Subject: Vibratory bowl feeder for our rental cells, 200 a year

We rent small assembly cells to contract manufacturers and need a bench vibratory bowl feeder for them. It takes a heap of brass discs, 7 mm across and 3 mm thick, and hands them on in one flat row with none riding on another, at 120 or more a minute. It must carry 2 kg of parts in the bowl. The cells come back knocked about, and customers' staff clear jams by hand, so anything in the bowl must take a 50 N push.

Nothing but the cable may reach outside a circle of 340 mm or above 260 mm. One person lifts it, so 15 kg at most. Our tables have three M6 clearance holes on a 130 mm circle. Our linear tracks accept discs at 195 to 200 mm above the table. They start with a 45 degree cut and suit parts that travel clockwise seen from above. The outlet must point in any direction without moving the feet, and a worn outlet must be replaceable without a new bowl. We also own bowls that sit on a 161 mm spigot with one M8 thread in the middle, and they must fit.

Each cell already has a controller that gives 200 V at 50 Hz, up to 1.5 A. Electrical safety follows IEC 60204-1. Use is indoors and dry, with some oil and dust, often for two shifts.

We aim at 1,500 euros per feeder. You are a general machine-building shop: please keep dedicated tooling under 8,000 euros in all, and let one fitter build and adjust each unit at a bench.

## Design

**1. What the discs and the cell demand**

At 120 discs a minute a closed row moves 120 × 7 / 60 = 14 mm/s. The bowl must throw the discs, so its upward acceleration has to exceed 1 g clearly. The cell's track fixes the channel floor; I choose 197.5 mm above the table. The loads are the magnet's pull, 2 kg of fill and a 50 N hand.

**2. One magnet, pulling 100 times a second**

Unrectified 50 Hz current gives 100 pulls a second. Half-wave current would give 50, but the same throw then needs four times the travel, on springs four times softer. The air gap would close by about 4 × 0.12 = 0.48 mm, nearly all of its 0.5 mm. A single central magnet also needs only one gap set, where three tangential ones need three. I buy it potted, on an EI 78 core, with a 700 N peak and 350 N mean pull.

**3. Leaning leaves as bearing and gearing**

Three spring packs at 65 mm radius replace bearings, which would fret under such small strokes. Their 20 degree lean turns the vertical pull into twist: 350 N × 65 mm × tan 20 = 8.3 N m mean, 16.6 N m peak. Lift is 0.41 mm per degree. The leaf tops lean anticlockwise, so the bowl rises as it turns clockwise, as the tracks require. At 15 degrees, the same twist would lift only three quarters as far.

Each pack has two 2.5 mm main leaves and one 1.5 mm trim leaf, 70 mm free. The leaves narrow to 11.5 mm because the twist also bends them edgewise, and two M6 bolts must hold that moment by friction.

**4. Tuned well above the magnet**

I estimate 7,350 N m/rad against 0.013 kg m²: √(7,350 / 0.013) / 2π = 120 Hz. The magnification at 100 Hz is 1 / (1 − (100/120)²) = 3.3, so 8.3 N m gives about 0.21 degrees each way. The gap closes by 0.09 mm of stroke plus 0.03 mm of steady pull.

Tuning to 105 Hz would need less pull, but magnification would be near 11 and every handful of discs would change the stroke. At 120 Hz, even 2 kg moving fully with the bowl leaves an estimated 104 Hz, though magnification there would be 13.

Strip thickness varies, so the fitter chooses the trim leaf. Its spacers keep the pack at 10.5 mm, so the gap and bolt reach don't change.

**5. Heavy below, light above**

The base is grey iron, about 6.7 kg by estimate. In aluminium it would weigh about 2.5 kg and take a larger share of the motion from the bowl. The spring carrier is cast A356 and the top plate 6061-T6, to keep the moving side light. Allowing for the base's recoil, the bowl's upward acceleration is about 2.5 g.

**6. An air gap that doesn't rest on friction**

Each core stack sits between two C45 bars. Two fitted 5 mm screws carry 700 N through four shear planes: 700 / (4 × 19.6) = 9 MPa. Only the bars are seated; the stack stands 0.5 mm clear. Two slotted 1 mm shims above the armature set the gap, and slide out sideways with their screws eased.

**7. A shallow printed bowl**

The drive stack ends at 165 mm and the channel is fixed at 197.5 mm, so the heap has little depth. The floor falls outward at 2.8 degrees and two 2.5 mm ribs steer discs to a 24 mm wide ledge, which rises 24 mm a turn.

A fabricated stainless bowl needs hours of hand fitting, and a moulded one would exceed the tooling limit. The price aim therefore settles on PA12 powder printing, which forms ledge, ribs and outlet port without tools.

**8. Clamping nylon without squeezing it**

Nylon creeps under a screw. An aluminium backing plate therefore lies on the 161 mm spigot, and one M8 at 20 N m clamps metal on metal with about 14 kN. A relief keeps contact outside 25 mm radius: 14 kN × 0.15 × 25 mm = 52.5 N m of grip, against an estimated 12 N m from shaking. The outlet can point anywhere. Six M5 screws hold the bowl through flanged brass inserts, whose flanges alone touch the plate.

**9. One row, no riders**

- A hardened wiper clears the ledge by just over 4 mm at the wall and under 6 mm elsewhere. One disc passes; two don't.
- In the outlet, the floor ends at 103.5 mm radius. First-row centres run at about 105.5 mm and second-row centres at 98.5 mm, so the second row falls back.
- A slanted cover edge pushes any remaining rider off before the guide begins.
- The channel is 7.6 mm wide and up to 5 mm high, and ends in a 45 degree mitre.

Track and cover are separate prints, so a worn outlet leaves the bowl in use.

**10. Shell, cable and earth**

A 1 mm stainless wrap shields the drive, though the wider bowl and outlet meet most side knocks first. It goes on with its seam open, over the finished drive and its cable. The cable passes an M12 gland and runs unbroken into the magnet's potting, so no live terminal lies under the wrap. The earth core has its own screw, a braid bridges the springs, and an M5 screw bonds the base to the cell.

**Making 200 a year**

- Base and carrier: sand cast with 2 degree draft; the spring seats are milled on an angle plate.
- Leaves, spacers, clamp plates and shims: laser cut, so no press tools. Leaves are tumbled against fatigue; clamp plates are hardened.
- Top and backing plates: turned from bar slices, then drilled.
- Core bars: sawn; hole and slot are cut in one set-up.
- Wrap: laser cut, joggled and rolled. Wiper: cut, bent, then hardened.
- Bowl, track and cover: powder printed.
- Bought: magnet, rubber feet, gland, plug, inserts and screws.

**Assembly and service**

1. Fit feet, gland, bonding screw and the braid's lower lug to the base.
2. Bolt the magnet between its bars, screw it down from below and connect earth.
3. Pin the packs, add trim leaves and bolt them to the base.
4. Hang armature and shims under the carrier, lay it on the packs and tighten the spring bolts to 15 N m.
5. Check the gap, run with top plate and a bowl completed as in step 7, choose trim leaves, then remove plate and bowl.
6. Lower the wrap, close its seam and fit the top plate.
7. Fit wiper, outlet and backing plate to the bowl; set it down, aim it and tighten the M8.
8. Check the spring bolts after 40 hours.

**Check against the brief**

The model that follows doesn't yet have the change named under 2 kg of parts, and it can't be released until it does.

- 120 discs a minute, one flat row: to be tested. Estimated speed is 25 to 140 mm/s between about 180 and 200 V; lower voltage hardly feeds, so speed control is narrow.
- 2 kg of parts: whether the drive carries it isn't shown, as the estimated 104 Hz is only 4% above the pull. Measure the stroke with a full bowl; 2 mm trim leaves would give about 110 Hz. Sorting with that fill is missed. The heap must stay below the selector, about 0.2 litres or 1 kg, topped up by a hopper. That is the price of the shallow bowl. For the other 0.2 litres the floor inside the ledge must sink by 200,000 / (π × 85²) = 9 mm, so the drive must be made that much lower and the ledge climb further. If the base gives up the height, it recoils more and the drive needs new tuning.
- 50 N push: to be tested. Pushed at its tip toward the bowl's centre, the wiper levers on its heel and pulls each M3 insert with about 50 × 80 / 6 / 2 = 330 N, the weak point. Before release, compare this with the insert's pull-out load in printed PA12; if that is lower, the heel must be longer.
- Circle of 340 mm: met, 305 mm. Height of 260 mm: met, 235 mm.
- 15 kg: met, about 12.3 kg estimated.
- Table holes, track height, 45 degree cut and clockwise travel: met by three M6 feet on 130 mm, a channel at 197.5 mm (195 to 200 allowed) and a mitred outlet that discharges clockwise.
- Any outlet direction, replaceable outlet: met by the plain spigot and by two M3 screws under the outlet.
- Existing bowls: the seat is met by the 161 mm spigot and central M8 thread. Other masses need new trimming, and a 4 kg bowl needs leaves with a 15 mm waist. Those aren't in the model yet; please tell us your bowls' masses.
- 200 V, 1.5 A: met by the magnet's 1.2 A rating.
- IEC 60204-1: earth and insulation to be tested.
- Two shifts, rental knocks, oil and dust: to be tested. First work out the leaves' stress, flat and edgewise bending together, for 5.8 million cycles a day. The outlet's M3 screws do clamp nylon, so test their hold after creep too. The space inside the wrap isn't sealed, so it isn't for washing down.
- One fitter at a bench: to be tested. Each unit needs a trimming run, and a gap change needs bowl, top plate and wrap off.
- 1,500 euros and 8,000 euros of tooling: not costed. Printing, laser-cut flats, simple castings and a bought magnet serve both, but quotes for bowl, magnet and casting patterns are still needed.

design.py (build123d, millimetres) builds the pieces and their assembly, and ends with product, the parts list, where each made piece names the folder of its shop programs. Its other words: bodies: what moves as one, the first standing still; joins: how the copies of a body hold; joints: a tree, each at 0 in the pose drawn; lifts_off: kept on by its weight, or free to be pulled out; springs: their two ends; cables: drawn only; order: each copy with the way it comes from, and how far; show: about six seconds of the product at work; comes_out: pulls right out; flexes: a piece that bends as the hinge; carries: the load of its use; yearly: how many are made in a year; spec: the ratings, loads, sizes and flows of such a product; drives: what moves each axis; tools: tool points with their payload. Part 1 of 2:

FILE: design.py
"""Vibratory bowl feeder: a printed bowl on a 180 mm electromagnetic drive with three leaf spring packs."""
from math import cos, degrees, pi, radians, sin, tan

from build123d import *


# Angles count anticlockwise from +x. The outlet lies on +x and discharges toward -y.
UP = (Align.CENTER, Align.CENTER, Align.MIN)
DOWN = (Align.CENTER, Align.CENTER, Align.MAX)
FLIP = Rot(180, 0, 0)
CLEAR = {3: 3.4, 4: 4.5, 5: 5.5, 6: 6.6, 8: 9}      # clearance holes
PITCH = {3: 0.5, 4: 0.7, 5: 0.8, 6: 1, 8: 1.25, 12: 1.5}
INSERT_D, INSERT_SHORT, INSERT_LONG = 4, 4, 6       # M3 heat-set inserts
MOUTH = 0.4                                         # lead-in of a tapped hole

# Heights above the table
BASE_Z = 4
WRAP_Z = 5
FLANGE_Z = 151.5
SEAT_Z = 165                # the bowl stands here

# Spring packs of two main leaves and a trim leaf: 7,350 N m a radian against 0.013 kg m2 ring at 120 Hz, well over the magnet's 100 Hz.
# Its full pull at 200 V then gives just the full working stroke: 0.22 degrees each way, which closes the air gap by 0.12. Even the whole
# 2 kg fill, if it moved with the bowl, would leave 104 Hz. The stroke also bends the leaves edgewise; their waist keeps that moment
# under 10 N m a clamp, where two bolts hold 30. For a 4 kg bowl the leaves are cut with a waist of 15
PACK_ANGLES = (60, 180, 300)
PACK_R, PACK_Z, LEAN = 65, 95, 20
LEAF_W, LEAF_WAIST, LEAF_T, LEAF_FREE, LEAF_CORNER = 25, 11.5, 2.5, 70, 3
GRIP_L, SPACER_T, CLAMP_T = 18, 1, 5
# The trim leaf lies loose outside the main leaves, and is chosen at the test run for about 0.6 mm at the rim at 200 V. None, 1, 1.5 or 2 thick
# in all packs ring at 111, 115, 120 or 127 Hz; each pack can be changed alone, and draws out sideways for it. Its trim spacers make the leaf
# up to TRIM_ROOM, so that the pack's thickness, and with it the carrier's height, the air gap and the bolts' reach, stay the same
TRIM_T, TRIM_ROOM = 1.5, 2.5
TRIM_SPACER_T = TRIM_ROOM - TRIM_T
PACK_HOLE, PACK_SINK_D, BOLT_X = 6.4, 7.2, (-6.5, 6.5)      # the countersink clears the fillet under a bolt's head
# A spring pin at each end makes the main leaves and their spacers one unit; trim leaf, trim spacer and clamp plate slip over it
PIN_D, PIN_L, PIN_Y, PIN_CLEAR = 3, 14, 5, 3.5
LEAF_L = LEAF_FREE + 2 * GRIP_L
BOLT_SPAN = LEAF_FREE + GRIP_L
LAYER_T = SPACER_T + LEAF_T
LEAF_ZS, TRIM_Z = (SPACER_T, SPACER_T + LAYER_T), SPACER_T + 2 * LAYER_T      # from the lower seat
PACK_T = TRIM_Z + TRIM_ROOM
# The packs stand on the ledges of the base; three seats and three ledges centre and level the carrier on them
SEAT_IN, SEAT_LEDGE, SEAT_CORNER, SEAT_DEPTH = 20, GRIP_L / 2, 10, 16
LEAD = 2 * pi * PACK_R * tan(radians(LEAN))         # lift for a whole turn of the bowl

# The three-armed spider that base and carrier share
HUB_R, ARM_R, ARM_W, ARM_CORNER = 45, 80, 44, 5
DRAFT, CAST_FILLET = 2, 3

# Base
BASE_D, BASE_H, BASE_ARM_H, BASE_CHAMFER = 169.6, 38, 20, 1
BASE_TOP = BASE_H + BASE_ARM_H
SILL_D, SILL_H = 171, WRAP_Z - BASE_Z               # the wrap stands on this step, which also keeps the cable from under its edge
RECESS_D, RECESS_H = 94, 10
FOOT_ANGLES, FOOT_CIRCLE = (90, 210, 330), 130
FOOT_D, FOOT_H, FOOT_STUD, FOOT_POCKET = 20, 15, 10, 26
WELL_D, WELL_H = 11, 34                             # wells of the screws that pull the magnet down on the base
CABLE_ANGLE, GLAND_R = 120, 69
LEDGE_LOW, LEDGE_HIGH, CHUTE_W, NICHE_W = 18, 26, 18, 26
BAY_R, BAY_W, BAY_H, BAY_CORNER = 70, 40, 17, 6.5   # bay of the bonding screw
BOND_SIDE, BOND_H = 25, 9.5
PAD_ANGLE, PAD_R, PAD_W, PAD_H = 143, (60, 73), 12, 3.5      # bare pad of the two earth screws

# Vibrator magnet and its armature, a bought unit on an EI 78 core (DIN 41302)
CORE_L, CORE_LEG, CORE_H, CORE_HOLES = 78, 13, 52, 65
STACK = 36
BAR_W, BAR_H, PULL_X = 12, 12, 16.5
BAR_Y = (STACK + BAR_W) / 2
# Two fitted bolts carry the pull from a stack to its bars in shear. Each bar has an H7 hole for one and a slot of that width for the other,
# which takes up 0.5 of difference in pitch either way. The stack's back stands clear, so that only the bars are seated
FIT_D, FIT_PLAY, FIT_MOUTH, FIT_SLOT, CORE_LIFT = 5, 0.02, 0.3, 1, 0.5
FIT_L, FIT_Z = STACK + 2 * BAR_W, CORE_LIFT + CORE_LEG / 2
COIL_H, COIL_BUILD, BOBBIN_T, BOBBIN_PLAY, POT_T = 37.5, 10, 1, 0.2, 1.5
NOSE_W, NOSE_L, NOSE_H, NOSE_DEPTH = 32, 14, 13, 9      # the cable's sheath and all live joints end in this nose of the potting
NOSE_CABLE_X, NOSE_EARTH_X = -5, -12
# Two slotted shims over the armature set the air gap: 1.2 gives 0.3, 0.7 gives 0.8. With bowl, top plate and wrap off,
# its screws are eased from above and the shims are drawn out sideways, while the drive stays bolted down
AIR_GAP, SHIM_T = 0.5, 1
SHIM_L, SHIM_W, SHIM_EYE, SHIM_CORNER = 50, 19, 4, 1

# Spring carrier and top plate
PILOT_D, PILOT_H, PILOT_DEPTH, PILOT_PLAY = 30, 6, 8, 0.05
ARMATURE_SINK, PLATE_SINK, PLATE_SINK_D, PLATE_SCREW_R = 10, 9, 15, 48
BRAID_TOP_AT = (73, 170)
FLANGE_D, FLANGE_T, SPIGOT_D, EDGE = 180, 6.5, 161, 0.5
PLATE_T = SEAT_Z - FLANGE_Z
MAGNET_Z = BASE_Z + BASE_TOP + CORE_LIFT
ARMATURE_Z = MAGNET_Z + CORE_H + AIR_GAP + CORE_LEG
CARRIER_Z = ARMATURE_Z + CORE_LIFT + SHIM_T
CARRIER_H = FLANGE_Z - CARRIER_Z

# Wrap
WRAP_D, WRAP_T, WRAP_H = 172, 1, 144.5
WRAP_R = WRAP_D / 2 - WRAP_T
SEAM_ANGLE, WRAP_SCREW_ANGLES = 270, (270, 30, 150)
WRAP_SCREW_Z, SEAM_SCREW_Z = 30, 133
WRAP_SLOT = 3                                       # it goes on sprung open and is drawn round the base in slots under the heads
WELD_NUT_HOLE = 8                                   # pilot of the DIN 929 M6 weld nut, in the inner layer
LAP_HALF, LAP_L = 7, 14.7                           # the outer end is joggled over the inner one
JOG_LEAD, JOG_ROLL, JOG_OUT = 1.2, 10, 19           # the foot of the joggle is rolled
JOG_RAMP, JOG_R, JOG_BACK = 1.4, 1, 28.5
WRAP_START = SEAM_ANGLE - degrees(LAP_HALF / WRAP_R)
# The strip from its inner end on: a flat, then the inside radius and angle of a curve (negative: outward)
WRAP_PATH = [(0, WRAP_R, 360 + SEAM_ANGLE - WRAP_START + JOG_OUT - JOG_BACK), (JOG_LEAD, JOG_ROLL, -JOG_OUT), (JOG_RAMP, JOG_R, JOG_BACK), (LAP_L, 0, 0)]
WINDOW_ANGLES, WINDOW_Z, WINDOW_CORNER = (55, 98), (20, 42), 2
ARCH_W, ARCH_Z, NOTCH_ANGLE, NOTCH_Z = 25, 37, 146, 20
WRAP_OPENINGS = [(WINDOW_ANGLES, WINDOW_Z), ((CABLE_ANGLE, NOTCH_ANGLE), (0, NOTCH_Z))]

# Bowl; its heights count from the seat
BOWL_R, WALL_R, RIM_R, RIM_ROUND, LIP = 119, 109, 112.5, 2, 1.5
WALL_LOW, WALL_HIGH, BOWL_H, LIP_H = 10, 65, 70, 4
SKIRT_H, SKIRT_PLAY, WALL_FOOT, STAND_OFF = 6, 1, 2, 1      # only the backing plate touches the drive
CONE_R, CONE_LOW, CONE_HIGH, FLOOR_SLOPE = 36.5, 21, 35, 2.8
CENTRE_D, BLEND, FOOT_BLEND = 15.5, 0.5, 0.8
TRACK_R, TRACK_PITCH, TRACK_START, TRACK_END = 85, 24, 263, 5
RIB_H, RIB_OUT, RIB_IN, RIB_END_LEAN = 2.5, 49, 41.5, 30
RIBS = [((14, 5.5), (0, 4), (38.5, 21.5), 34),      # centres of the outer and the inner flank, foot and heading of the end
        ((-7.5, 22), (3, 10), (-35.5, 27), 176)]

# Backing plate of the bowl. The centre screw clamps it on the plain spigot at any angle, metal on metal, with 14 kN at 20 N m;
# outside its relief, friction holds 50 N m against the bowl's 12 N m of inertia torque
BACKING_D, BACKING_T, BACKING_BORE, BACKING_PLAY = 150, 6, 8.5, 0.5
BOSS_D, BOSS_FOOT_D, BOSS_H = 56, 80, 14
BACKING_RELIEF_D, BACKING_RELIEF = 50, 0.5
BACKING_SCREWS, BACKING_SCREW_R, BACKING_SINK_D, SUNK_HEAD_D = 6, 66, 12, 11.2
# Flanged M5 heat-set inserts. Their flanges stand proud of the nylon and the plate bears on them alone, so that a screw's 3 kN at 3 N m
# stays in metal, at 85 MPa on a ring of 36 mm2, and nothing pulls on the knurl
BOWL_INSERT_D, BOWL_INSERT_L, INSERT_FLANGE_D, INSERT_FLANGE_T = 6.4, 9.5, 8.7, 1.1

# Outlet, in the bowl's frame
OUT_X, OUT_START, OUT_PLAY = 122.5, 19, 0.3
PORT_X, PORT_TOP, SHELF_END = 86, 45.5, -62.5
BULGE_AT, BULGE_ANGLE, BULGE_TOP, BULGE_SLOPE, BULGE_ROUND, SHELF_CORNER = (118, 38), 40, 47, 25, 2, 2
SHELF_Z, STEP_X, STEP_H = 20, 104.5, 2
RAIL_X, RAIL_W, RAIL_TOP, RAIL_END = 88, 3.3, 41.5, -93
CHANNEL_X, CHANNEL_W, CHANNEL_Z, GUIDE_W = 110.3, 7.6, 32.5, 2.7
SPLIT_Z, COVER_TOP, COVER_X, COVER_END, BLOCK_END = 35.5, 45, 91.5, -91.5, -71
RELIEF_H, COVER_RIB, COVER_SLOPE, COVER_EDGE, COVER_RIM = 2, (98, 102), 3.5, 1, 2
PRY_X, PRY = 112, 1.5
# The vibration carries parts on circles, so the edge that drops a second row is concentric, 2 inside the first row's centres.
# The guide takes the row over just past y = 0, where the straight channel begins to leave that circle
SELECT_R, SHED_END, SHED_SLOPE = 103.5, -40, 30
GUIDE_TIP_Y, GUIDE_TIP_W, GUIDE_FULL_Y, BULKHEAD_T = -6, 1, -26, 3
GUIDE_X = CHANNEL_X - CHANNEL_W - GUIDE_W
# A ramp takes the row from the ledge without a fall. Over it the cover's slanted entry, about 4 above the lane,
# pushes a part that rides on another over the open edge, 10 before the guide begins
RAMP_H, DEFLECTOR_Y = 1.5, 4
COVER_SCREWS, COVER_SINK, SINK_D = [(117, -61.5), (117, -44)], 7, 6
TRACK_SCREWS, TRACK_SCREW_Z = [(114, -52), (114, 5)], 15

# Wiper
WIPER_ANGLE, WIPER_R, WIPER_Z = 69, 108.6, 35       # 4.3 to 5.2 above the ledge: one part passes, two don't
WIPER_T, WIPER_H, WIPER_BEND, WIPER_BEND_R = 2, 20.5, 45, 3
WIPER_HEEL, WIPER_FOOT, WIPER_BLADE, WIPER_RISE, WIPER_TIP = 6, 7.3, 67.6, 5.5, 6
WIPER_HOLES, WIPER_SET = (5.5, 15.5), 1             # in its slots it can be set this much lower

# The parts that this outlet is tooled for
DISC_D, DISC_T, DISC_COUNT = 7, 3, 5
CLIMB_FROM, CLIMB_STEP, CLIMB, ROW_FROM, ROW_STEP = 218, 8, 200, -64, 7.5

# Wiring
PLUG_R, PLUG_ANGLE, PLUG_W, PLUG_L, MAINS_D, WIRE_D = 165, 128, 24, 46, 6, 2
LUG_T, LUG_REACH, LUG_BARREL, WASHER_T = 0.8, 15, 4, 1
NUT_WASHER_T = 0.8
LOCK_T = {6: 0.7, 8: 0.8}                           # ribbed lock washers, pressed flat
BOWL_WASHER_T = 1.6


def polar(r, angle):
    return r * cos(radians(angle)), r * sin(radians(angle))


def radial(r, angle, z, side=0):
    """A place whose z points away from the centre line, with y up."""
    return Rot(0, 0, angle) * Pos(r, side, z) * Rot(0, 90, 0) * Rot(0, 0, 90)


def pack(angle):
    """The middle of a spring pack: x radial, y up the leaves, z square to them."""
    return Rot(0, 0, angle) * Pos(PACK_R, 0, PACK_Z) * Rot(90 - LEAN, 0, 0)


def lower_seat(angle):
    return pack(angle) * Pos(0, -BOLT_SPAN / 2, -PACK_T / 2)


def upper_seat(angle):
    return pack(angle) * FLIP * Pos(0, -BOLT_SPAN / 2, -PACK_T / 2)


def floor_height(r):
    return CONE_LOW - (r - CONE_R) * tan(radians(FLOOR_SLOPE))


BASE_SEATS = [Pos(0, 0, -BASE_Z) * lower_seat(a) for a in PACK_ANGLES]
CARRIER_SEATS = [Pos(0, 0, -FLANGE_Z) * upper_seat(a) for a in PACK_ANGLES]
PULL_AT = [(x, y) for y in (-BAR_Y, BAR_Y) for x in (-PULL_X, PULL_X)]
FEET_AT = [polar(FOOT_CIRCLE / 2, a) for a in FOOT_ANGLES]
PLATE_SCREWS = [polar(PLATE_SCREW_R, a) for a in PACK_ANGLES]
BACKING_AT = [polar(BACKING_SCREW_R, 360 * k / BACKING_SCREWS) for k in range(BACKING_SCREWS)]
COIL_SIDE = STACK / 2 + BOBBIN_PLAY + BOBBIN_T + COIL_BUILD + POT_T
EARTH_SPOTS = [polar(r, PAD_ANGLE) for r in PAD_R]
# Blind threads of the base and the carrier: size, length of thread, depth of hole
SEAT_TAP, FOOT_TAP, WRAP_TAP, BOND_TAP, EARTH_TAP = (6, 17, 20), (6, 12, 15), (5, 12, 15), (5, 10, 13), (4, 8, 10.5)


def tapped_hole(place, size, thread, depth):
    """A blind thread into -z of place, with the tap drill's hole and point below it."""
    core = (size - PITCH[size]) / 2
    with BuildPart(mode=Mode.PRIVATE) as hole:
        with BuildSketch(Plane.XZ):
            Polygon((0, 0), (0, -depth - core * tan(radians(20))), (core, -depth), (core, -thread), (size / 2, -thread), (size / 2, -MOUTH),
                    (size / 2 + MOUTH, 0), align=None)
        revolve(axis=Axis.Z)
    return place * hole.part


def spider():
    """Hub and three arms; the base has its spring seats on the clockwise flanks, the carrier on the others."""
    with BuildSketch(mode=Mode.PRIVATE) as outline:
        Circle(HUB_R)
        with Locations(*[Rot(0, 0, a) * Pos(ARM_R, 0) for a in PACK_ANGLES]):
            Rectangle(2 * (ARM_R - HUB_R / 2), ARM_W)
        Circle(ARM_R, mode=Mode.INTERSECT)
        corners = [v for v in outline.vertices() if abs(v.Y) > 1e-3]
        fillet(corners, ARM_CORNER)
    return outline.sketch


def seat_pocket(seat):
    """What the cutter takes from an arm: the seat, and the ledge that squares the pack."""
    with BuildSketch(Plane(seat), mode=Mode.PRIVATE) as pocket:
        with Locations((-SEAT_IN, -SEAT_LEDGE)):
            RectangleRounded(60, 50, SEAT_CORNER, align=(Align.MIN, Align.MIN))
    return pocket.sketch


def base_casting(stock=0):
    """The grey iron counter-mass before its seats and holes; stock lies on rim, underside, pad and top."""
    with BuildPart(mode=Mode.PRIVATE) as casting:
        rim = BASE_D / 2 + stock
        with BuildSketch(Plane.XZ) as section:
            lean = tan(radians(DRAFT))
            Polygon((0, RECESS_H), (RECESS_D / 2 - RECESS_H * lean, RECESS_H), (RECESS_D / 2 + stock * lean, -stock), (rim, -stock),
                    (rim + bool(stock) * BASE_H * lean, BASE_H), (0, BASE_H), align=None)
            fillet([v for v in section.vertices() if abs(v.Y - RECESS_H) < 1e-3 and v.X > 1], CAST_FILLET)
        revolve(axis=Axis.Z)
        extrude(Pos(0, 0, BASE_H) * spider(), BASE_ARM_H + stock, dir=(0, 0, 1), taper=DRAFT)
        with BuildSketch(Plane.XY.offset(BASE_H)):
            SlotCenterPoint(polar(sum(PAD_R) / 2, PAD_ANGLE), EARTH_SPOTS[1], PAD_W)
        extrude(amount=PAD_H + stock, taper=DRAFT)
        deck = casting.faces().filter_by(Plane.XY).filter_by_position(Axis.Z, BASE_H - 0.1, BASE_H + 0.1)[0]
        fillet(deck.inner_wires().edges(), CAST_FILLET)
    return casting.part


def make_base():
    with BuildPart() as base:
        add(base_casting())
        chamfer(base.edges().filter_by(GeomType.CIRCLE).group_by(SortBy.RADIUS)[-1].sort_by(Axis.Z)[-1], BASE_CHAMFER)
        with BuildSketch(Plane.XZ):
            Polygon((BASE_D / 2 - 1, 0), (SILL_D / 2 - EDGE, 0), (SILL_D / 2, EDGE), (SILL_D / 2, SILL_H), (BASE_D / 2 - 1, SILL_H), align=None)
        revolve(axis=Axis.Z)
        for seat in BASE_SEATS:
            extrude(seat_pocket(seat), SEAT_DEPTH, mode=Mode.SUBTRACT)
            add([tapped_hole(seat * Pos(x, 0), *SEAT_TAP) for x in BOLT_X], mode=Mode.SUBTRACT)
        # pockets of the feet
        with Locations(*FEET_AT):
            Cylinder(FOOT_POCKET / 2, FOOT_H - BASE_Z, align=UP, mode=Mode.SUBTRACT)
        add([tapped_hole(Pos(*at, FOOT_H - BASE_Z) * FLIP, *FOOT_TAP) for at in FEET_AT], mode=Mode.SUBTRACT)
        # screws of the magnet
        with Locations(*PULL_AT):
            Cylinder(WELL_D / 2, WELL_H, align=UP, mode=Mode.SUBTRACT)
            Cylinder(CLEAR[6] / 2, BASE_TOP, align=UP, mode=Mode.SUBTRACT)
        # cable entry: chute below, niche above, the gland's M12 x 1.5 in the ledge between them
        entry = Plane.XY.rotated((0, 0, CABLE_ANGLE))
        with BuildSketch(entry):
            with Locations((GLAND_R - CHUTE_W / 2, 0)):
                SlotOverall(60, CHUTE_W, align=(Align.MIN, Align.CENTER))
        extrude(amount=LEDGE_LOW, mode=Mode.SUBTRACT)
        with BuildSketch(entry.offset(LEDGE_HIGH)):
            with Locations((GLAND_R - NICHE_W / 2, 0)):
                SlotOverall(60, NICHE_W, align=(Align.MIN, Align.CENTER))
        extrude(amount=BASE_H - LEDGE_HIGH, mode=Mode.SUBTRACT)
        with Locations(polar(GLAND_R, CABLE_ANGLE)):
            Cylinder(12 / 2, BASE_H, align=UP, mode=Mode.SUBTRACT)
        # bay of the bonding screw
        with BuildSketch(entry):
            with Locations((BAY_R, BAY_W)):
                RectangleRounded(30, BAY_W + BAY_CORNER, BAY_CORNER, align=(Align.MIN, Align.MAX))
        extrude(amount=BAY_H, mode=Mode.SUBTRACT)
        add(tapped_hole(radial(BAY_R, CABLE_ANGLE, BOND_H, BOND_SIDE), *BOND_TAP), mode=Mode.SUBTRACT)
        # threads of the earth screws and the wrap
        add([tapped_hole(Pos(*at, BASE_H + PAD_H), *EARTH_TAP) for at in EARTH_SPOTS], mode=Mode.SUBTRACT)
        add([tapped_hole(radial(BASE_D / 2, a, WRAP_SCREW_Z - BASE_Z), *WRAP_TAP) for a in WRAP_SCREW_ANGLES], mode=Mode.SUBTRACT)
    return base.part


def make_spring_carrier():
    with BuildPart() as carrier:
        extrude(spider(), -CARRIER_H, taper=DRAFT)
        for seat in CARRIER_SEATS:
            extrude(seat_pocket(seat), SEAT_DEPTH, mode=Mode.SUBTRACT)
            add([tapped_hole(seat * Pos(x, 0), *SEAT_TAP) for x in BOLT_X], mode=Mode.SUBTRACT)
        Cylinder(PILOT_D / 2, PILOT_DEPTH, align=DOWN, mode=Mode.SUBTRACT)
        Cone(PILOT_D / 2, PILOT_D / 2 + EDGE, EDGE, align=DOWN, mode=Mode.SUBTRACT)
        with Locations(*PULL_AT):
            CounterBoreHole(CLEAR[6] / 2, WELL_D / 2, ARMATURE_SINK)
        with Locations(*PLATE_SCREWS):
            CounterSinkHole(8 / 2, 8 / 2 + MOUTH, counter_sink_angle=90)
        add(tapped_hole(Pos(*polar(*BRAID_TOP_AT), -CARRIER_H) * FLIP, *EARTH_TAP), mode=Mode.SUBTRACT)
    return carrier.part


def make_top_plate():
    with BuildPart() as plate:
        pilot = (PILOT_D - PILOT_PLAY) / 2
        with BuildSketch(Plane.XZ) as section:
            Polygon((0, -PILOT_H), (pilot, -PILOT_H), (pilot, 0), (FLANGE_D / 2, 0), (FLANGE_D / 2, FLANGE_T), (SPIGOT_D / 2, FLANGE_T),
                    (SPIGOT_D / 2, PLATE_T), (0, PLATE_T), align=None)
            chamfer([v for v in section.vertices() if v.X > 1 and abs(v.Y - FLANGE_T / 2) > FLANGE_T], 2 * EDGE)
            chamfer(section.vertices().group_by(Axis.X)[-1], EDGE)
        revolve(axis=Axis.Z)
        with Locations((0, 0, PLATE_T)):
            CounterSinkHole(8 / 2, 8 / 2 + MOUTH, counter_sink_angle=90)
            with Locations(*PLATE_SCREWS):
                CounterBoreHole(CLEAR[8] / 2, PLATE_SINK_D / 2, PLATE_SINK)
    return plate.part


def pack_outline(pin_hole, length=GRIP_L, span=0):
    """Outline with two bolt holes and a pin hole for each clamp; span lies between the two clamps of a leaf."""
    with BuildSketch(mode=Mode.PRIVATE) as outline:
        RectangleRounded(LEAF_W, length, LEAF_CORNER)
        for end in (-1, 1) if span else (-1,):
            with Locations(*[(x, end * span / 2) for x in BOLT_X]):
                Circle(PACK_HOLE / 2, mode=Mode.SUBTRACT)
            with Locations((0, end * (span / 2 + PIN_Y))):
                Circle(pin_hole / 2, mode=Mode.SUBTRACT)
    return outline.sketch


def leaf_outline(pin_hole):
    depth = (LEAF_W - LEAF_WAIST) / 2
    flank = ((LEAF_FREE / 2) ** 2 + depth ** 2) / (2 * depth)
    with BuildSketch(mode=Mode.PRIVATE) as outline:
        add(pack_outline(pin_hole, LEAF_L, BOLT_SPAN))
        with PolarLocations(LEAF_WAIST / 2 + flank, 2):
            Circle(flank, mode=Mode.SUBTRACT)
    return outline.sketch


def make_leaf_spring():
    with BuildPart() as leaf:
        extrude(leaf_outline(PIN_D), LEAF_T)
    return leaf.part


def make_trim_leaf():
    with BuildPart() as leaf:
        extrude(leaf_outline(PIN_CLEAR), TRIM_T)
    return leaf.part


def make_spring_spacer():
    with BuildPart() as spacer:
        extrude(pack_outline(PIN_D), SPACER_T)
    return spacer.part


def make_trim_spacer():
    with BuildPart() as spacer:
        extrude(pack_outline(PIN_CLEAR), TRIM_SPACER_T)
    return spacer.part


def make_clamp_plate():
    with BuildPart() as plate:
        extrude(pack_outline(PIN_CLEAR), CLAMP_T)
        with Locations(*[(x, 0, CLAMP_T) for x in BOLT_X]):
            CounterSinkHole(PACK_HOLE / 2, PACK_SINK_D / 2, counter_sink_angle=90)
    return plate.part


def make_core_bar():
    """It is seated on z = 0; the fitted bolts enter from -y."""
    with BuildPart() as bar:
        Box(CORE_L, BAR_W, BAR_H, align=UP)
        with Locations(*[Pos(x, 0) * FLIP for x in (-PULL_X, PULL_X)]):
            CounterSinkHole(6 / 2, 6 / 2 + MOUTH, counter_sink_angle=90)
        with BuildSketch(Plane.XZ):
            with Locations((-CORE_HOLES / 2, FIT_Z)):
                Circle(FIT_D / 2)
            with Locations((CORE_HOLES / 2, FIT_Z)):
                SlotCenterToCenter(FIT_SLOT, FIT_D)
        extrude(amount=BAR_W / 2, both=True, mode=Mode.SUBTRACT)
        chamfer(bar.faces().sort_by(Axis.Y)[0].inner_wires().edges(), FIT_MOUTH)
    return bar.part


def make_gap_shim():
    """Its slots slip over the two screws of a core bar, which stand on the x axis; it is drawn out toward +y by its eye."""
    with BuildPart() as shim:
        with BuildSketch() as outline:
            with Locations((0, -BAR_W / 2)):
                Rectangle(SHIM_L, SHIM_W, align=(Align.CENTER, Align.MIN))
            with Locations((-PULL_X, -BAR_W / 2), (PULL_X, -BAR_W / 2)):
                SlotCenterToCenter(BAR_W, CLEAR[6], rotation=90, mode=Mode.SUBTRACT)
            rows = outline.vertices().group_by(Axis.Y)
            fillet(rows[0] + rows[-1], SHIM_CORNER)
            with Locations((0, SHIM_W - BAR_W / 2 - SHIM_EYE)):
                Circle(SHIM_EYE / 2, mode=Mode.SUBTRACT)
        extrude(amount=SHIM_T)
    return shim.part


def strip_section(start, heading, path, thickness):
    """Section of a bent strip whose middle line leaves start along heading."""
    at, sides = Vector(*start), ([], [])
    for flat, radius, turn in path:
        across = Vector(*polar(thickness / 2, heading + 90))
        if flat:
            to = at + Vector(*polar(flat, heading))
            for edges, s in zip(sides, (1, -1)):
                edges.append(Edge.make_line(at + s * across, to + s * across))
            at = to
        if turn:
            side = 90 if turn > 0 else -90
            centre = at + Vector(*polar(radius + thickness / 2, heading + side))
            for edges, s in zip(sides, (1, -1)):
                r = radius + thickness / 2 * (1 - s * side / 90)
                edges.append(Edge.make_three_point_arc(*[centre + Vector(*polar(r, heading - side + turn * k)) for k in (0, 0.5, 1)]))
            heading += turn
            at = centre + Vector(*polar(radius + thickness / 2, heading - side))
    ends = [Edge.make_line(sides[0][k] @ t, sides[1][k] @ t) for k, t in ((0, 0), (-1, 1))]
    return Face(Wire([*sides[0], *sides[1], *ends]))


def make_wrap():
    with BuildPart() as wrap:
        extrude(strip_section(polar(WRAP_R + WRAP_T / 2, WRAP_START), WRAP_START + 90, WRAP_PATH, WRAP_T), WRAP_H, dir=(0, 0, 1))
        # window for the rating plate and notch for the bonding screw
        for (first, last), (low, high) in WRAP_OPENINGS:
            with BuildPart(mode=Mode.SUBTRACT) as opening:
                with BuildSketch(Plane.XZ.rotated((0, 0, first))):
                    with Locations((WRAP_R, low - WRAP_Z)):
                        Rectangle(6, high - low, align=(Align.CENTER, Align.MIN))
                revolve(axis=Axis.Z, revolution_arc=last - first)
                fillet([e for e in opening.edges().filter_by(GeomType.LINE) if abs(e.tangent_at().Z) < 0.1], WINDOW_CORNER)
        # cable arch
        with BuildSketch(Plane(radial(WRAP_R, CABLE_ANGLE, 0))):
            SlotOverall(2 * (ARCH_Z - WRAP_Z), ARCH_W, rotation=90)
        extrude(amount=4, both=True, mode=Mode.SUBTRACT)
        # its corners, and that of the notch, are rounded for the cable's sake
        across = [e for e in wrap.edges().filter_by(GeomType.LINE) if e.length < 2 * WRAP_T]
        corners = [radial(WRAP_R, CABLE_ANGLE, 0, -ARCH_W / 2), radial(WRAP_R, CABLE_ANGLE, NOTCH_Z - WRAP_Z, ARCH_W / 2), radial(WRAP_R, NOTCH_ANGLE, 0)]
        fillet([ShapeList(across).sort_by_distance(at.position)[0] for at in corners], WINDOW_CORNER)
        # slots of the screws; the inner end of the lap has round holes
        slots = [(a, WRAP_SCREW_Z, 5) for a in WRAP_SCREW_ANGLES] + [(SEAM_ANGLE, SEAM_SCREW_Z, 6)]
        for angle, z, size in slots:
            with BuildSketch(Plane(radial(WRAP_D / 2 if angle == SEAM_ANGLE else WRAP_R - 1, angle, z - WRAP_Z))):
                SlotCenterToCenter(WRAP_SLOT, CLEAR[size])
            extrude(amount=4, mode=Mode.SUBTRACT)
        for z, hole in ((WRAP_SCREW_Z, CLEAR[5]), (SEAM_SCREW_Z, WELD_NUT_HOLE)):
            with Locations(radial(WRAP_R, SEAM_ANGLE, z - WRAP_Z)):
                Cylinder(hole / 2, 2 * WRAP_T, mode=Mode.SUBTRACT)
    return wrap.part


def spiral_track():
    """The ledge keeps the floor's outward slope and rises clockwise from under the floor to the outlet."""
    buried = 10
    first, sink = TRACK_START + buried, TRACK_PITCH * buried / 360
    with BuildPart(mode=Mode.PRIVATE) as track:
        with BuildLine() as helix:
            Helix(TRACK_PITCH, TRACK_PITCH * (first - TRACK_END) / 360, WALL_R, lefthand=True)
        with BuildSketch(Plane.XZ) as ledge:
            # its edge is rounded, and it blends into the wall
            corner = WALL_R + BLEND / 10
            low = floor_height(corner) - sink
            Polygon((TRACK_R, floor_height(TRACK_R) - sink), (TRACK_R, -WALL_LOW), (RIM_R, -WALL_LOW), (RIM_R, low + 2 * BLEND), (corner, low + 2 * BLEND), (corner, low), align=None)
            fillet([ledge.vertices().sort_by_distance((r, floor_height(r) - sink))[0] for r in (TRACK_R, corner)], BLEND)
        sweep(path=helix.line, is_frenet=True)
        split(bisect_by=Plane.XY.offset(WALL_LOW))
    return Rot(0, 0, first) * track.part


def track_foot():
    """The blend between floor and ledge; it begins where the ledge has risen clear of it."""
    buried, low = BLEND / 10, floor_height(TRACK_R)
    with BuildPart(mode=Mode.PRIVATE) as foot:
        with BuildSketch(Plane.XZ) as corner:
            inner, outer = TRACK_R - 2 * FOOT_BLEND, TRACK_R + FOOT_BLEND
            Polygon((inner, floor_height(inner) - buried), (inner, low - FOOT_BLEND), (outer, low - FOOT_BLEND), (outer, low + FOOT_BLEND + buried),
                    (TRACK_R + buried, low + FOOT_BLEND + buried), (TRACK_R + buried, low - buried), align=None)
            fillet(corner.vertices().sort_by_distance((TRACK_R, low))[0], FOOT_BLEND)
        revolve(axis=Axis.Z, revolution_arc=TRACK_START - TRACK_END - 360 * (FOOT_BLEND + BLEND) / TRACK_PITCH)
    return Rot(0, 0, TRACK_END) * foot.part


def floor_rib(outer, inner, end, heading):
    """A crescent with 45 degree flanks that pushes the parts outward."""
    foot, buried = floor_height(RIB_OUT), 2
    with BuildPart(mode=Mode.PRIVATE) as rib:
        with Locations((*outer, foot - buried)):
            Cone(RIB_OUT + buried, RIB_OUT - RIB_H, RIB_H + buried, align=UP)
        with Locations((*inner, foot - buried)):
            Cone(RIB_IN - buried, RIB_IN + RIB_H, RIB_H + buried, align=UP, mode=Mode.SUBTRACT)
        split(bisect_by=Plane((*end, foot), z_dir=(*polar(1, heading + 90), -tan(radians(RIB_END_LEAN)))))
    return rib.part


def make_bowl():
    """Its recess takes the drive's 161 spigot."""
    seat, port_y, bed = (SPIGOT_D + SKIRT_PLAY) / 2, OUT_START + OUT_PLAY, SHELF_Z + STEP_H - OUT_PLAY
    below_port = (Align.MIN, Align.MAX, Align.MIN)
    with BuildPart() as bowl:
        # outer body
        with BuildSketch(Plane.XZ) as outside:
            Polygon((0, STAND_OFF), (seat, STAND_OFF), (seat, EDGE - SKIRT_H), (seat + EDGE, -SKIRT_H), (FLANGE_D / 2, -SKIRT_H),
                    (BOWL_R - WALL_FOOT, WALL_LOW), (BOWL_R, WALL_LOW), (BOWL_R, WALL_HIGH), (RIM_R, BOWL_H), (0, BOWL_H), align=None)
            fillet([v for v in outside.vertices() if v.Y > WALL_HIGH - 1 and v.X > 1], RIM_ROUND)
        revolve(axis=Axis.Z)
        # the wall swells into the shelf of the outlet
        with BuildPart() as bulge:
            with BuildSketch(Plane.XY.offset(WALL_LOW)) as plan:
                with BuildLine():
                    flank = Polyline((PORT_X, 0), (PORT_X, -(BOWL_R ** 2 - PORT_X ** 2) ** 0.5), (OUT_X, SHELF_END), (OUT_X, OUT_START))
                    turn = TangentArc(flank @ 1, BULGE_AT, tangent=(0, 1))
                    blend = TangentArc(turn @ 1, polar(BOWL_R - 0.1, BULGE_ANGLE), tangent=turn % 1)
                    Line(blend @ 1, flank @ 0)
                make_face()
                fillet(plan.vertices().sort_by_distance((OUT_X, SHELF_END))[0], SHELF_CORNER)
            extrude(amount=BULGE_TOP + 2 * BULGE_ROUND - WALL_LOW)
            # its sloping top blends into the wall
            with BuildSketch(Plane.XZ) as above:
                wall, reach = BOWL_R - BLEND / 10, 25
                Polygon((wall, BULGE_TOP), (wall + reach, BULGE_TOP - reach * tan(radians(BULGE_SLOPE))), (wall + reach, BOWL_H), (wall, BOWL_H), align=None)
                fillet(above.vertices().sort_by_distance((wall, BULGE_TOP))[0], BULGE_ROUND)
            revolve(axis=Axis.Z, mode=Mode.SUBTRACT)
            with Locations((0, port_y, SPLIT_Z)):
                Box(2 * BOWL_R, BOWL_R, BOWL_H, align=below_port, mode=Mode.SUBTRACT)
            brow = [e for e in bulge.edges().filter_by(GeomType.BSPLINE) if e.center().Z > SPLIT_Z and e.center().Y > port_y + 1]
            fillet([e for e in brow if (e @ 0.5).X ** 2 + (e @ 0.5).Y ** 2 > BOWL_R ** 2], BULGE_ROUND)
        # the room: cone, sloping floor, wall and the lip that turns in over it
        with BuildSketch(Plane.XZ):
            with BuildLine():
                room = Polyline((WALL_R, BOWL_H), (0, BOWL_H), (0, CONE_HIGH), (CENTRE_D / 2, CONE_HIGH), (CONE_R, CONE_LOW),
                                (WALL_R, floor_height(WALL_R)), (WALL_R, BOWL_H - LIP - LIP_H))
                lip = TangentArc(room @ 1, (WALL_R - LIP, BOWL_H - LIP), tangent=(0, 1))
                RadiusArc(lip @ 1, room @ 0, LIP)
            make_face()
        revolve(axis=Axis.Z, mode=Mode.SUBTRACT)
        with BuildPart():
            add([spiral_track(), track_foot()])
            with Locations((0, port_y, 0)):
                Box(BOWL_R, 2 * port_y, BOWL_H, align=below_port, mode=Mode.SUBTRACT)
        add([floor_rib(*rib) for rib in RIBS])
        # bed of the outlet, and its port through the wall
        with BuildSketch(Plane.XY.offset(WALL_LOW)):
            Circle(WALL_R + 1)
            with Locations((PORT_X, port_y)):
                Rectangle(BOWL_R, BOWL_R, align=(Align.MIN, Align.MAX), mode=Mode.INTERSECT)
        extrude(amount=SHELF_Z + STEP_H - WALL_LOW)
        with BuildSketch(Plane.XZ.offset(-port_y)):
            step = STEP_X + OUT_PLAY / 2
            Polygon((PORT_X, bed), (step, bed), (step + bed - SHELF_Z, SHELF_Z), (OUT_X + 1, SHELF_Z), (OUT_X + 1, PORT_TOP), (PORT_X, PORT_TOP), align=None)
        extrude(amount=BOWL_R, mode=Mode.SUBTRACT)
        with Locations(*[Pos(*at, 0) * FLIP for at in TRACK_SCREWS]):
            Cylinder(SINK_D / 2, TRACK_SCREW_Z, align=DOWN, mode=Mode.SUBTRACT)
            Cylinder(CLEAR[3] / 2, SPLIT_Z, align=DOWN, mode=Mode.SUBTRACT)
        # pocket and insert seats of the wiper
        with Locations(radial(WIPER_R + WIPER_T, WIPER_ANGLE, WIPER_Z)):
            with Locations((WIPER_HEEL + OUT_PLAY, WIPER_H + OUT_PLAY)):
                Box(WIPER_HEEL + WIPER_FOOT + WIPER_BEND_R + WIPER_T, WIPER_H + WIPER_SET + 2 * OUT_PLAY, 2 * WIPER_T, align=(Align.MAX,) * 3, mode=Mode.SUBTRACT)
            with Locations(*[(0, h) for h in WIPER_HOLES]):
                Cylinder(INSERT_D / 2, INSERT_SHORT + 1, align=UP, mode=Mode.SUBTRACT)
        # way of the centre screw, the pocket of the backing plate and the seats of its inserts
        with BuildSketch(Plane.XZ):
            rim, foot, top = (size / 2 + BACKING_PLAY for size in (BACKING_D, BOSS_FOOT_D, BOSS_D))
            ceiling = BACKING_T + INSERT_FLANGE_T
            Polygon((0, 0), (rim, 0), (rim, ceiling), (foot, ceiling), (top, BOSS_H + BACKING_PLAY), (CENTRE_D / 2, BOSS_H + BACKING_PLAY),
                    (CENTRE_D / 2, CONE_HIGH), (0, CONE_HIGH), align=None)
        revolve(axis=Axis.Z, mode=Mode.SUBTRACT)
        fillet(bowl.edges().filter_by(GeomType.CIRCLE).sort_by_distance((0, 0, CONE_HIGH))[0], BLEND)
        with Locations(*[(*at, BACKING_T) for at in BACKING_AT]):
            Cylinder(BOWL_INSERT_D / 2, BOWL_INSERT_L + 1, align=UP, mode=Mode.SUBTRACT)
    return bowl.part


def make_backing_plate():
    with BuildPart() as plate:
        with BuildSketch(Plane.XZ) as section:
            bore, relief = BACKING_BORE / 2, BACKING_RELIEF_D / 2
            Polygon((bore, BACKING_RELIEF), (relief, BACKING_RELIEF), (relief, 0), (BACKING_D / 2, 0), (BACKING_D / 2, BACKING_T),
                    (BOSS_FOOT_D / 2, BACKING_T), (BOSS_D / 2, BOSS_H), (bore, BOSS_H), align=None)
            chamfer(section.vertices().group_by(Axis.X)[-1], EDGE)
        revolve(axis=Axis.Z)
        with Locations(*[Pos(at) * FLIP for at in BACKING_AT]):
            CounterSinkHole(CLEAR[5] / 2, BACKING_SINK_D / 2, counter_sink_angle=90)
    return plate.part


def shed_section(edge):
    """What is taken from the channel's floor inside that edge, in the plane y = 0."""
    inner = RAIL_X - 1
    with BuildSketch(Plane.XZ, mode=Mode.PRIVATE) as section:
        Polygon((inner, CHANNEL_Z - (edge - inner) * tan(radians(SHED_SLOPE))), (edge, CHANNEL_Z), (inner, CHANNEL_Z), align=None)
    return section.sketch


def make_outlet_track():
    """The exchangeable channel; its mitred end hands the parts to a linear track. It shares the bowl's origin."""
    rail, back, guide = RAIL_X + RAIL_W, GUIDE_X, GUIDE_X + GUIDE_W
    with BuildPart() as track:
        with BuildSketch(Plane.XZ.offset(-OUT_START)):
            Polygon((RAIL_X, SHELF_Z + STEP_H), (STEP_X, SHELF_Z + STEP_H), (STEP_X + STEP_H, SHELF_Z), (OUT_X, SHELF_Z), (OUT_X, SPLIT_Z),
                    (CHANNEL_X, SPLIT_Z), (CHANNEL_X, CHANNEL_Z), (RAIL_X, CHANNEL_Z), align=None)
        extrude(amount=OUT_START - RAIL_END)
        # the floor narrows to one row; the rest slides back into the bowl
        with BuildPart(mode=Mode.SUBTRACT):
            revolve(shed_section(SELECT_R), Axis.Z)
            with Locations((back, GUIDE_TIP_Y, 0)):
                Box(BOWL_R, BOWL_R, BOWL_H, align=(Align.MIN, Align.MAX, Align.MIN), mode=Mode.SUBTRACT)
            extrude(shed_section(back), -SHED_END, dir=(0, -1, 0))
            split(bisect_by=Plane((0, SHED_END, 0), z_dir=(0, 1, 0)))
        # ramp from the end of the ledge, as wide as the one row
        with BuildPart():
            with BuildSketch(Plane.YZ.offset(back)):
                Polygon((GUIDE_TIP_Y, CHANNEL_Z), (OUT_START, CHANNEL_Z), (OUT_START, CHANNEL_Z + RAMP_H), align=None)
            extrude(amount=CHANNEL_X - back)
            Cylinder(SELECT_R, BOWL_H, align=UP, mode=Mode.SUBTRACT)
        # inner rail; the guide with its lead-in, and the bulkhead that shuts the lane behind it
        with Locations((RAIL_X, RAIL_END, CHANNEL_Z)):
            Box(RAIL_W, SHED_END - RAIL_END, RAIL_TOP - CHANNEL_Z, align=(Align.MIN,) * 3)
        with BuildSketch(Plane.XY.offset(CHANNEL_Z)):
            Polygon((back, RAIL_END), (guide, RAIL_END), (guide, GUIDE_FULL_Y), (back + GUIDE_TIP_W, GUIDE_TIP_Y), (back, GUIDE_TIP_Y), align=None)
            with Locations((rail, SHED_END)):
                Rectangle(back - rail, BULKHEAD_T, align=(Align.MIN, Align.MAX))
        extrude(amount=SPLIT_Z - CHANNEL_Z)
        # mitre
        with BuildSketch():
            Polygon((rail, RAIL_END), (OUT_X, RAIL_END), (OUT_X, BLOCK_END), (CHANNEL_X, BLOCK_END), (CHANNEL_X, RAIL_END + CHANNEL_X - rail), align=None)
        extrude(amount=COVER_TOP, mode=Mode.SUBTRACT)
        # pry notch, and the seats of the inserts
        with Locations((PRY_X, BLOCK_END, SHELF_Z)):
            Box(PRY, 4 * PRY, PRY, align=UP, mode=Mode.SUBTRACT)
        with Locations(*[Pos(*at, SPLIT_Z) for at in COVER_SCREWS], *[Pos(*at, SHELF_Z) * FLIP for at in TRACK_SCREWS]):
            Cylinder(INSERT_D / 2, INSERT_LONG + 1, align=DOWN, mode=Mode.SUBTRACT)
    return track.part


def make_outlet_cover():
    """Keeps the row flat, and reaches over the start of the next track. It shares the bowl's origin."""
    roof = SPLIT_Z + RELIEF_H
    with BuildPart() as cover:
        with BuildSketch(Plane.XZ.offset(-OUT_START)):
            Polygon((COVER_X, roof), (COVER_RIB[0], roof), (COVER_RIB[0], SPLIT_Z), (COVER_RIB[1], SPLIT_Z), (COVER_RIB[1] + COVER_SLOPE, roof),
                    (CHANNEL_X, roof), (CHANNEL_X, SPLIT_Z), (OUT_X, SPLIT_Z), (OUT_X, COVER_TOP), (COVER_X, COVER_TOP), align=None)
        extrude(amount=OUT_START - COVER_END)
        chamfer(cover.edges().group_by(Axis.Z)[-1].sort_by(Axis.Y)[0], 1.2 * COVER_EDGE)
        fillet([e for e in cover.faces().sort_by(Axis.X)[-1].edges() if e.center().Z > SPLIT_Z + 1 and e.center().Y < 0], COVER_EDGE)
        # slanted entry that turns away what stands too high; the rib rises out of the roof only behind the guide's lead-in
        with BuildSketch():
            Polygon((COVER_X, SHED_END), (GUIDE_X, GUIDE_FULL_Y), (GUIDE_X, DEFLECTOR_Y), (CHANNEL_X, OUT_START), (COVER_X, OUT_START), align=None)
        extrude(amount=COVER_TOP, mode=Mode.SUBTRACT)
        with BuildSketch(Plane.YZ.offset(COVER_X)):
            Polygon((SHED_END, SPLIT_Z), (OUT_START, SPLIT_Z), (OUT_START, roof), (GUIDE_FULL_Y, roof), align=None)
        extrude(amount=CHANNEL_X - COVER_X, mode=Mode.SUBTRACT)
        # room for a part that tips off the mitre when no track follows
        with Locations((CHANNEL_X, BLOCK_END, SPLIT_Z)):
            Box(OUT_X - COVER_RIM - CHANNEL_X, BLOCK_END - COVER_END - COVER_RIM, RELIEF_H, align=(Align.MIN, Align.MAX, Align.MIN), mode=Mode.SUBTRACT)
        with Locations(*[(*at, COVER_TOP) for at in COVER_SCREWS]):
            CounterBoreHole(CLEAR[3] / 2, SINK_D / 2, COVER_SINK)
    return cover.part


def make_wiper():
    """The foot lies on z = 0 with its screws on the y axis; the blade rises toward +x and clears one lying part."""
    bend = (WIPER_FOOT + (WIPER_BEND_R + WIPER_T) * sin(radians(WIPER_BEND)), 0, (WIPER_BEND_R + WIPER_T) * (1 - cos(radians(WIPER_BEND))))
    with BuildPart() as wiper:
        section = strip_section((-WIPER_HEEL, WIPER_T / 2), 0, [(WIPER_HEEL + WIPER_FOOT, WIPER_BEND_R, WIPER_BEND)], WIPER_T)
        extrude(Plane.XZ * section, WIPER_H, dir=(0, 1, 0))
        with BuildSketch(Plane(Pos(bend) * Rot(0, -WIPER_BEND, 0))) as blade:
            Polygon((0, 0), (WIPER_BLADE, WIPER_RISE), (WIPER_BLADE, WIPER_H), (0, WIPER_H), align=None)
            fillet(blade.vertices().group_by(Axis.X)[-1], WIPER_TIP)
        extrude(amount=WIPER_T)
        with BuildSketch():
            with Locations(*[(0, h + WIPER_SET / 2) for h in WIPER_HOLES]):
                SlotCenterToCenter(WIPER_SET, CLEAR[3], rotation=90)
        extrude(amount=WIPER_T, mode=Mode.SUBTRACT)
    return wiper.part


# Bought parts

def shank(size, length):
    with BuildPart(mode=Mode.PRIVATE) as rod:
        Cylinder(size / 2, length, align=DOWN)
        chamfer(rod.edges().sort_by(Axis.Z)[0], min(0.12 * size, 0.6))
    return rod.part


def make_cap_screw(size, length):
    head, key = {3: (5.5, 2.5), 4: (7, 3), 5: (8.5, 4), 6: (10, 5), 8: (13, 6)}[size]
    with BuildPart() as screw:
        Cylinder(head / 2, size, align=UP)
        chamfer(screw.edges().sort_by(Axis.Z)[-1], 0.09 * size)
        add(shank(size, length))
        with BuildSketch(Plane.XY.offset(size)):
            RegularPolygon(key / 2, 6, major_radius=False)
        extrude(amount=-0.55 * size, mode=Mode.SUBTRACT)
    return screw.part


def domed_head(size, length, head, rim, height, crown):
    with BuildPart(mode=Mode.PRIVATE) as screw:
        with BuildSketch(Plane.XZ):
            with BuildLine():
                Polyline((crown / 2, height), (0, height), (0, 0), (head / 2, 0), (head / 2, rim))
                SagittaArc((head / 2, rim), (crown / 2, height), -0.06 * size)
            make_face()
        revolve(axis=Axis.Z)
        add(shank(size, length))
    return screw.part


def make_pan_screw(size, length):
    height = {3: 2.4, 4: 3.1, 6: 4.6}[size]
    head = {3: 5.6, 4: 8, 6: 12}[size]
    with BuildPart() as screw:
        add(domed_head(size, length, head, 0.5 * height, height, 0.45 * head))
        for turn in (0, 90):
            with BuildSketch(Plane.XZ.rotated((0, 0, turn))):
                Polygon((-0.3 * head, height), (-0.08 * head, 0.3 * height), (0.08 * head, 0.3 * height), (0.3 * head, height), align=None)
            extrude(amount=0.1 * size, both=True, mode=Mode.SUBTRACT)
    return screw.part


def make_button_screw():
    with BuildPart() as screw:
        add(domed_head(3, 6, 5.7, 0.3, 1.65, 2.6))
        with BuildSketch(Plane.XY.offset(1.65)):
            RegularPolygon(1, 6, major_radius=False)
        extrude(amount=-1.1, mode=Mode.SUBTRACT)
    return screw.part

def make_hex_bolt():
    with BuildPart() as bolt:
        with BuildSketch():
            RegularPolygon(4, 6, major_radius=False)
        extrude(amount=3.5)
        add(shank(5, 10))
    return bolt.part


def make_sunk_screw(length):
    """ISO 10642 M5, with the top of its head on z = 0."""
    with BuildPart() as screw:
        Cone(5 / 2, SUNK_HEAD_D / 2, (SUNK_HEAD_D - 5) / 2, align=DOWN)
        add(shank(5, length))
        with BuildSketch():
            RegularPolygon(1.5, 6, major_radius=False)
        extrude(amount=-2, mode=Mode.SUBTRACT)
    return screw.part


def make_fitted_bolt():
    """Shoulder screw after ISO 7379, with an M4 end."""
    with BuildPart() as bolt:
        Cylinder(9 / 2, 4, align=UP)
        Cylinder((FIT_D - FIT_PLAY) / 2, FIT_L, align=DOWN)
        chamfer([bolt.edges().sort_by(Axis.Z)[k] for k in (0, -1)], FIT_MOUTH)
        add(Pos(0, 0, -FIT_L) * shank(4, 8))
        with BuildSketch(Plane.XY.offset(4)):
            RegularPolygon(1.25, 6, major_radius=False)
        extrude(amount=-2.5, mode=Mode.SUBTRACT)
    return bolt.part


def make_spring_pin():
    """ISO 8752, as it sits in its hole."""
    with BuildPart() as pin:
        Cylinder(PIN_D / 2, PIN_L, align=UP)
        chamfer(pin.edges().filter_by(GeomType.CIRCLE), 0.5, 0.15)
        Hole(PIN_D / 2 - 0.6)
        Box(PIN_D, 0.3, PIN_L, align=(Align.MIN, Align.CENTER, Align.MIN), mode=Mode.SUBTRACT)
    return pin.part


def make_nut(size, flats, height, collar=0):
    with BuildPart() as nut:
        with BuildSketch():
            RegularPolygon(flats / 2, 6, major_radius=False, rotation=30)
        extrude(amount=height)
        Cone(flats / 2, flats / 2 + 1.7 * height, height, align=UP, mode=Mode.INTERSECT)
        Cylinder(flats / 2 - 0.3, height + collar, align=UP)
        Hole(size / 2)
    return nut.part


def make_weld_nut():
    """DIN 929 M6; its pilot points to -z."""
    with BuildPart() as nut:
        with BuildSketch():
            RegularPolygon(11 / 2, 6, major_radius=False, rotation=30)
        extrude(amount=5)
        Cylinder(WELD_NUT_HOLE / 2 - 0.05, 0.75, align=DOWN)
        Hole(6 / 2)
    return nut.part


def make_ring(bore, outside, height, align=UP):
    with BuildPart() as ring:
        Cylinder(outside / 2, height, align=align)
        Hole(bore / 2)
    return ring.part


def make_bowl_insert():
    """The face of its flange lies on z = 0; its knurl is drawn at the size of its hole"""
    with BuildPart() as insert:
        Cylinder(INSERT_FLANGE_D / 2, INSERT_FLANGE_T, align=DOWN)
        Cylinder(BOWL_INSERT_D / 2, BOWL_INSERT_L, align=DOWN)
        Hole(5 / 2)
    return insert.part


def make_foot():
    with BuildPart() as foot:
        Cylinder(FOOT_D / 2, FOOT_H, align=UP)
        fillet(foot.edges().sort_by(Axis.Z)[0], 1)
        add(Pos(0, 0, FOOT_H) * FLIP * shank(6, FOOT_STUD))
        Cylinder(6 / 2, 6, align=UP, mode=Mode.SUBTRACT)      # M6 for the table or a base plate
    return foot.part


def make_gland():
    with BuildPart() as gland:
        Cylinder(6, 8, align=DOWN)
        Cylinder(6, 6, align=UP)
        with BuildSketch():
            RegularPolygon(7.5, 6, major_radius=False)
        extrude(amount=3.5)
        with Locations((0, 0, 5.5)):
            Cylinder(8.4, 16.5, align=UP)
        fillet(gland.edges().sort_by(Axis.Z)[-1], 3)
        Hole(MAINS_D / 2)
    return gland.part


def make_lug(size):
    """Ring terminal; its barrel points along +x."""
    with BuildPart() as lug:
        with BuildSketch():
            Circle(size)
            Rectangle(LUG_REACH - 5, LUG_BARREL - 1, align=(Align.MIN, Align.CENTER))
            Circle(size / 2 + 0.15, mode=Mode.SUBTRACT)
        extrude(amount=LUG_T)
        with BuildSketch(Plane.YZ.offset(LUG_REACH)):
            with Locations((0, LUG_BARREL / 2 + 0.1)):
                Circle(LUG_BARREL / 2)
                Circle(LUG_BARREL / 2 - 0.7, mode=Mode.SUBTRACT)
        extrude(amount=-7)
    return lug.part


def core_stack(height, windows):
    """Laminations stacked along y, with their back on z = 0."""
    with BuildPart() as stack:
        with BuildSketch(Plane.XZ):
            Rectangle(CORE_L, height, align=(Align.CENTER, Align.MIN))
            for x in windows:
                with Locations((x, CORE_LEG)):
                    Rectangle(CORE_LEG, height, align=(Align.CENTER, Align.MIN), mode=Mode.SUBTRACT)
            with Locations((-CORE_HOLES / 2, CORE_LEG / 2), (CORE_HOLES / 2, CORE_LEG / 2)):
                Circle(FIT_D / 2, mode=Mode.SUBTRACT)
        extrude(amount=STACK / 2, both=True)
    return stack.part


def make_magnet_core():
    return core_stack(CORE_H, (-1.5 * CORE_LEG, 1.5 * CORE_LEG))


def make_armature():
    return core_stack(CORE_LEG, ())


def coil_section(build):
    """Outline round the centre leg at a distance build."""
    with BuildSketch(mode=Mode.PRIVATE) as outline:
        RectangleRounded(2 * (CORE_LEG + BOBBIN_PLAY + build), STACK + 2 * (BOBBIN_PLAY + build), max(0.7 * build, BOBBIN_PLAY))
    return outline.sketch


def make_bobbin():
    with BuildPart() as bobbin:
        extrude(coil_section(BOBBIN_T), COIL_H)
        for z in (0, COIL_H - BOBBIN_T):
            extrude(Pos(0, 0, z) * coil_section(BOBBIN_T + COIL_BUILD + POT_T), BOBBIN_T)
        extrude(coil_section(0), COIL_H, mode=Mode.SUBTRACT)
    return bobbin.part


def make_winding():
    with BuildPart() as winding:
        extrude(coil_section(BOBBIN_T + COIL_BUILD), COIL_H - 2 * BOBBIN_T)
        extrude(coil_section(BOBBIN_T), COIL_H, mode=Mode.SUBTRACT)
    return winding.part


def make_potting():
    """Resin that shuts the winding in between the bobbin's flanges; cable and earth lead enter its nose from below."""
    height = COIL_H - 2 * BOBBIN_T
    with BuildPart() as potting:
        extrude(coil_section(BOBBIN_T + COIL_BUILD + POT_T), height)
        with BuildSketch(Plane.XY.offset(height)):
            with Locations((0, COIL_SIDE)):
                RectangleRounded(NOSE_W, 2 * NOSE_L, 3)
        extrude(amount=-NOSE_H)
        extrude(coil_section(BOBBIN_T + COIL_BUILD), height, mode=Mode.SUBTRACT)
        for x, size in ((NOSE_CABLE_X, MAINS_D), (NOSE_EARTH_X, WIRE_D)):
            with Locations((x, COIL_SIDE + NOSE_L / 2, height - NOSE_H)):
                Cylinder(size / 2, NOSE_DEPTH, align=UP, mode=Mode.SUBTRACT)
    return potting.part


def make_mains_plug():
    """Keyed plug for the controller; the cable enters at the origin along +x."""
    with BuildPart() as plug:
        with BuildSketch(Plane.YZ):
            RegularPolygon(7.5, 6, major_radius=False)
        extrude(amount=12)
        with BuildSketch(Plane.YZ.offset(12)):
            RectangleRounded(PLUG_W, PLUG_W, 4)
        extrude(amount=PLUG_L - 12)
        with BuildSketch(Plane.YZ.offset(PLUG_L)) as mouth:
            Rectangle(PLUG_W - 5, PLUG_W - 5)
            chamfer(mouth.vertices().sort_by_distance((PLUG_W, PLUG_W))[0], 4)
            with PolarLocations(5, 3, 90):
                Circle(1.25, mode=Mode.SUBTRACT)
        extrude(amount=-10, mode=Mode.SUBTRACT)
    return plug.part


def make_rating_plate():
    with BuildPart() as foil:
        with BuildSketch(Plane.XZ):
            with Locations((BASE_D / 2, 0)):
                Rectangle(0.2, WINDOW_Z[1] - WINDOW_Z[0] - 6, align=(Align.MIN, Align.CENTER))
        revolve(axis=Axis.Z, revolution_arc=WINDOW_ANGLES[1] - WINDOW_ANGLES[0] - 8)
    return foil.part


def make_disc():
    with BuildPart() as disc:
        Cylinder(DISC_D / 2, DISC_T, align=UP)
        chamfer(disc.edges().filter_by(GeomType.CIRCLE), 0.3)
    return disc.part


def on_track(angle):
    """Where a part lies on the ledge, against the wall."""
    r = WALL_R - DISC_D / 2 - 0.2
    climb = degrees(TRACK_PITCH / (2 * pi * r))
    return Rot(0, 0, angle) * Pos(r, 0, floor_height(r) + TRACK_PITCH * (TRACK_START - angle) / 360 + 0.02) * Rot(-climb, FLOOR_SLOPE, 0)


# Places
DECK_Z = BASE_Z + BASE_H
ON_BOWL = Pos(0, 0, SEAT_Z)
MAGNET, ARMATURE = Pos(0, 0, MAGNET_Z), Pos(0, 0, ARMATURE_Z) * Rot(0, 180, 0)
SEATS = [*map(lower_seat, PACK_ANGLES), *map(upper_seat, PACK_ANGLES)]
PACKS = [pack(a) * Pos(0, 0, -PACK_T / 2) for a in PACK_ANGLES]
GRIPS = [at * Rot(0, 0, end) * Pos(0, -BOLT_SPAN / 2) for end in (0, 180) for at in PACKS]
WIPER = ON_BOWL * radial(WIPER_R + WIPER_T, WIPER_ANGLE, WIPER_Z) * Rot(0, 180, 0)
BOND = radial(BAY_R, CABLE_ANGLE, BASE_Z + BOND_H, BOND_SIDE)
PLUG = Rot(0, 0, PLUG_ANGLE) * Pos(PLUG_R, 0, PLUG_W / 2)
LUGS = [Pos(*EARTH_SPOTS[0], DECK_Z + PAD_H) * Rot(0, 0, 15),
        Pos(*EARTH_SPOTS[1], DECK_Z + PAD_H) * Rot(0, 0, 60),
        Pos(*polar(*BRAID_TOP_AT), CARRIER_Z) * Rot(0, 0, 65) * FLIP]
WRAP_SCREWS = [radial(WRAP_D / 2 + WRAP_T * (a == SEAM_ANGLE), a, WRAP_SCREW_Z) for a in WRAP_SCREW_ANGLES]
PULL_SEATS = [Pos(*at, BASE_Z + WELL_H) * FLIP for at in PULL_AT]
ARMATURE_SEATS = [Pos(*at, FLANGE_Z - ARMATURE_SINK) for at in PULL_AT]
PLATE_SEATS = [Pos(*at, SEAT_Z - PLATE_SINK) for at in PLATE_SCREWS]
CENTRE_SEAT = ON_BOWL * Pos(0, 0, BOSS_H + BOWL_WASHER_T)
COIL = MAGNET * Pos(0, 0, CORE_LEG + BOBBIN_T)
STACK_BOLTS = [on * Pos(s * CORE_HOLES / 2, 0, CORE_LEG / 2) * Rot(90, 0, 0) for on in (MAGNET, ARMATURE) for s in (-1, 1)]

if __name__ == "__main__":
    leaf, spacer, clamp, bar = make_leaf_spring(), make_spring_spacer(), make_clamp_plate(), make_core_bar()
    foot, lug, disc = make_foot(), make_lug(4), make_disc()
    trim_leaf, trim_spacer, washer4 = make_trim_leaf(), make_trim_spacer(), make_ring(4.3, 9, NUT_WASHER_T)
    m8x20, m6x35, m6x30, m6x25, m5x12, m3x10, m3x8 = (make_cap_screw(*size) for size in ((8, 20), (6, 35), (6, 30), (6, 25), (5, 12), (3, 10), (3, 8)))
    pan4, button, sunk5, fitted_bolt = make_pan_screw(4, 8), make_button_screw(), make_sunk_screw(14), make_fitted_bolt()
    shim, pin, washer5, bowl_insert = make_gap_shim(), make_spring_pin(), make_ring(5.3, 10, WASHER_T), make_bowl_insert()
    lock_nut, tooth_washer = make_nut(4, 7, 3.2, 1.8), make_ring(4.3, 8, WASHER_T)
    lock6, lock8, serrated = make_ring(6.4, 10, LOCK_T[6]), make_ring(8.4, 13, LOCK_T[8]), make_ring(5.3, 10, WASHER_T)
    long_insert, short_insert = make_ring(3, INSERT_D, INSERT_LONG, DOWN), make_ring(3, INSERT_D, INSERT_SHORT, DOWN)
    assembly = Compound(children=[
        Pos(0, 0, BASE_Z) * make_base(),  # Base-1
        *[Pos(at) * foot for at in FEET_AT],  # Rubber foot
        *[at * lock6 for at in PULL_SEATS + ARMATURE_SEATS],  # Lock washer M6
        *[at * Pos(0, 0, LOCK_T[6]) * m6x35 for at in PULL_SEATS],  # Pull screw
        *[on * Pos(0, y, -CORE_LIFT) * bar for on in (MAGNET, ARMATURE) for y in (-BAR_Y, BAR_Y)],  # Core bar
        MAGNET * make_magnet_core(),  # Magnet core-1
        ARMATURE * make_armature(),  # Armature-1
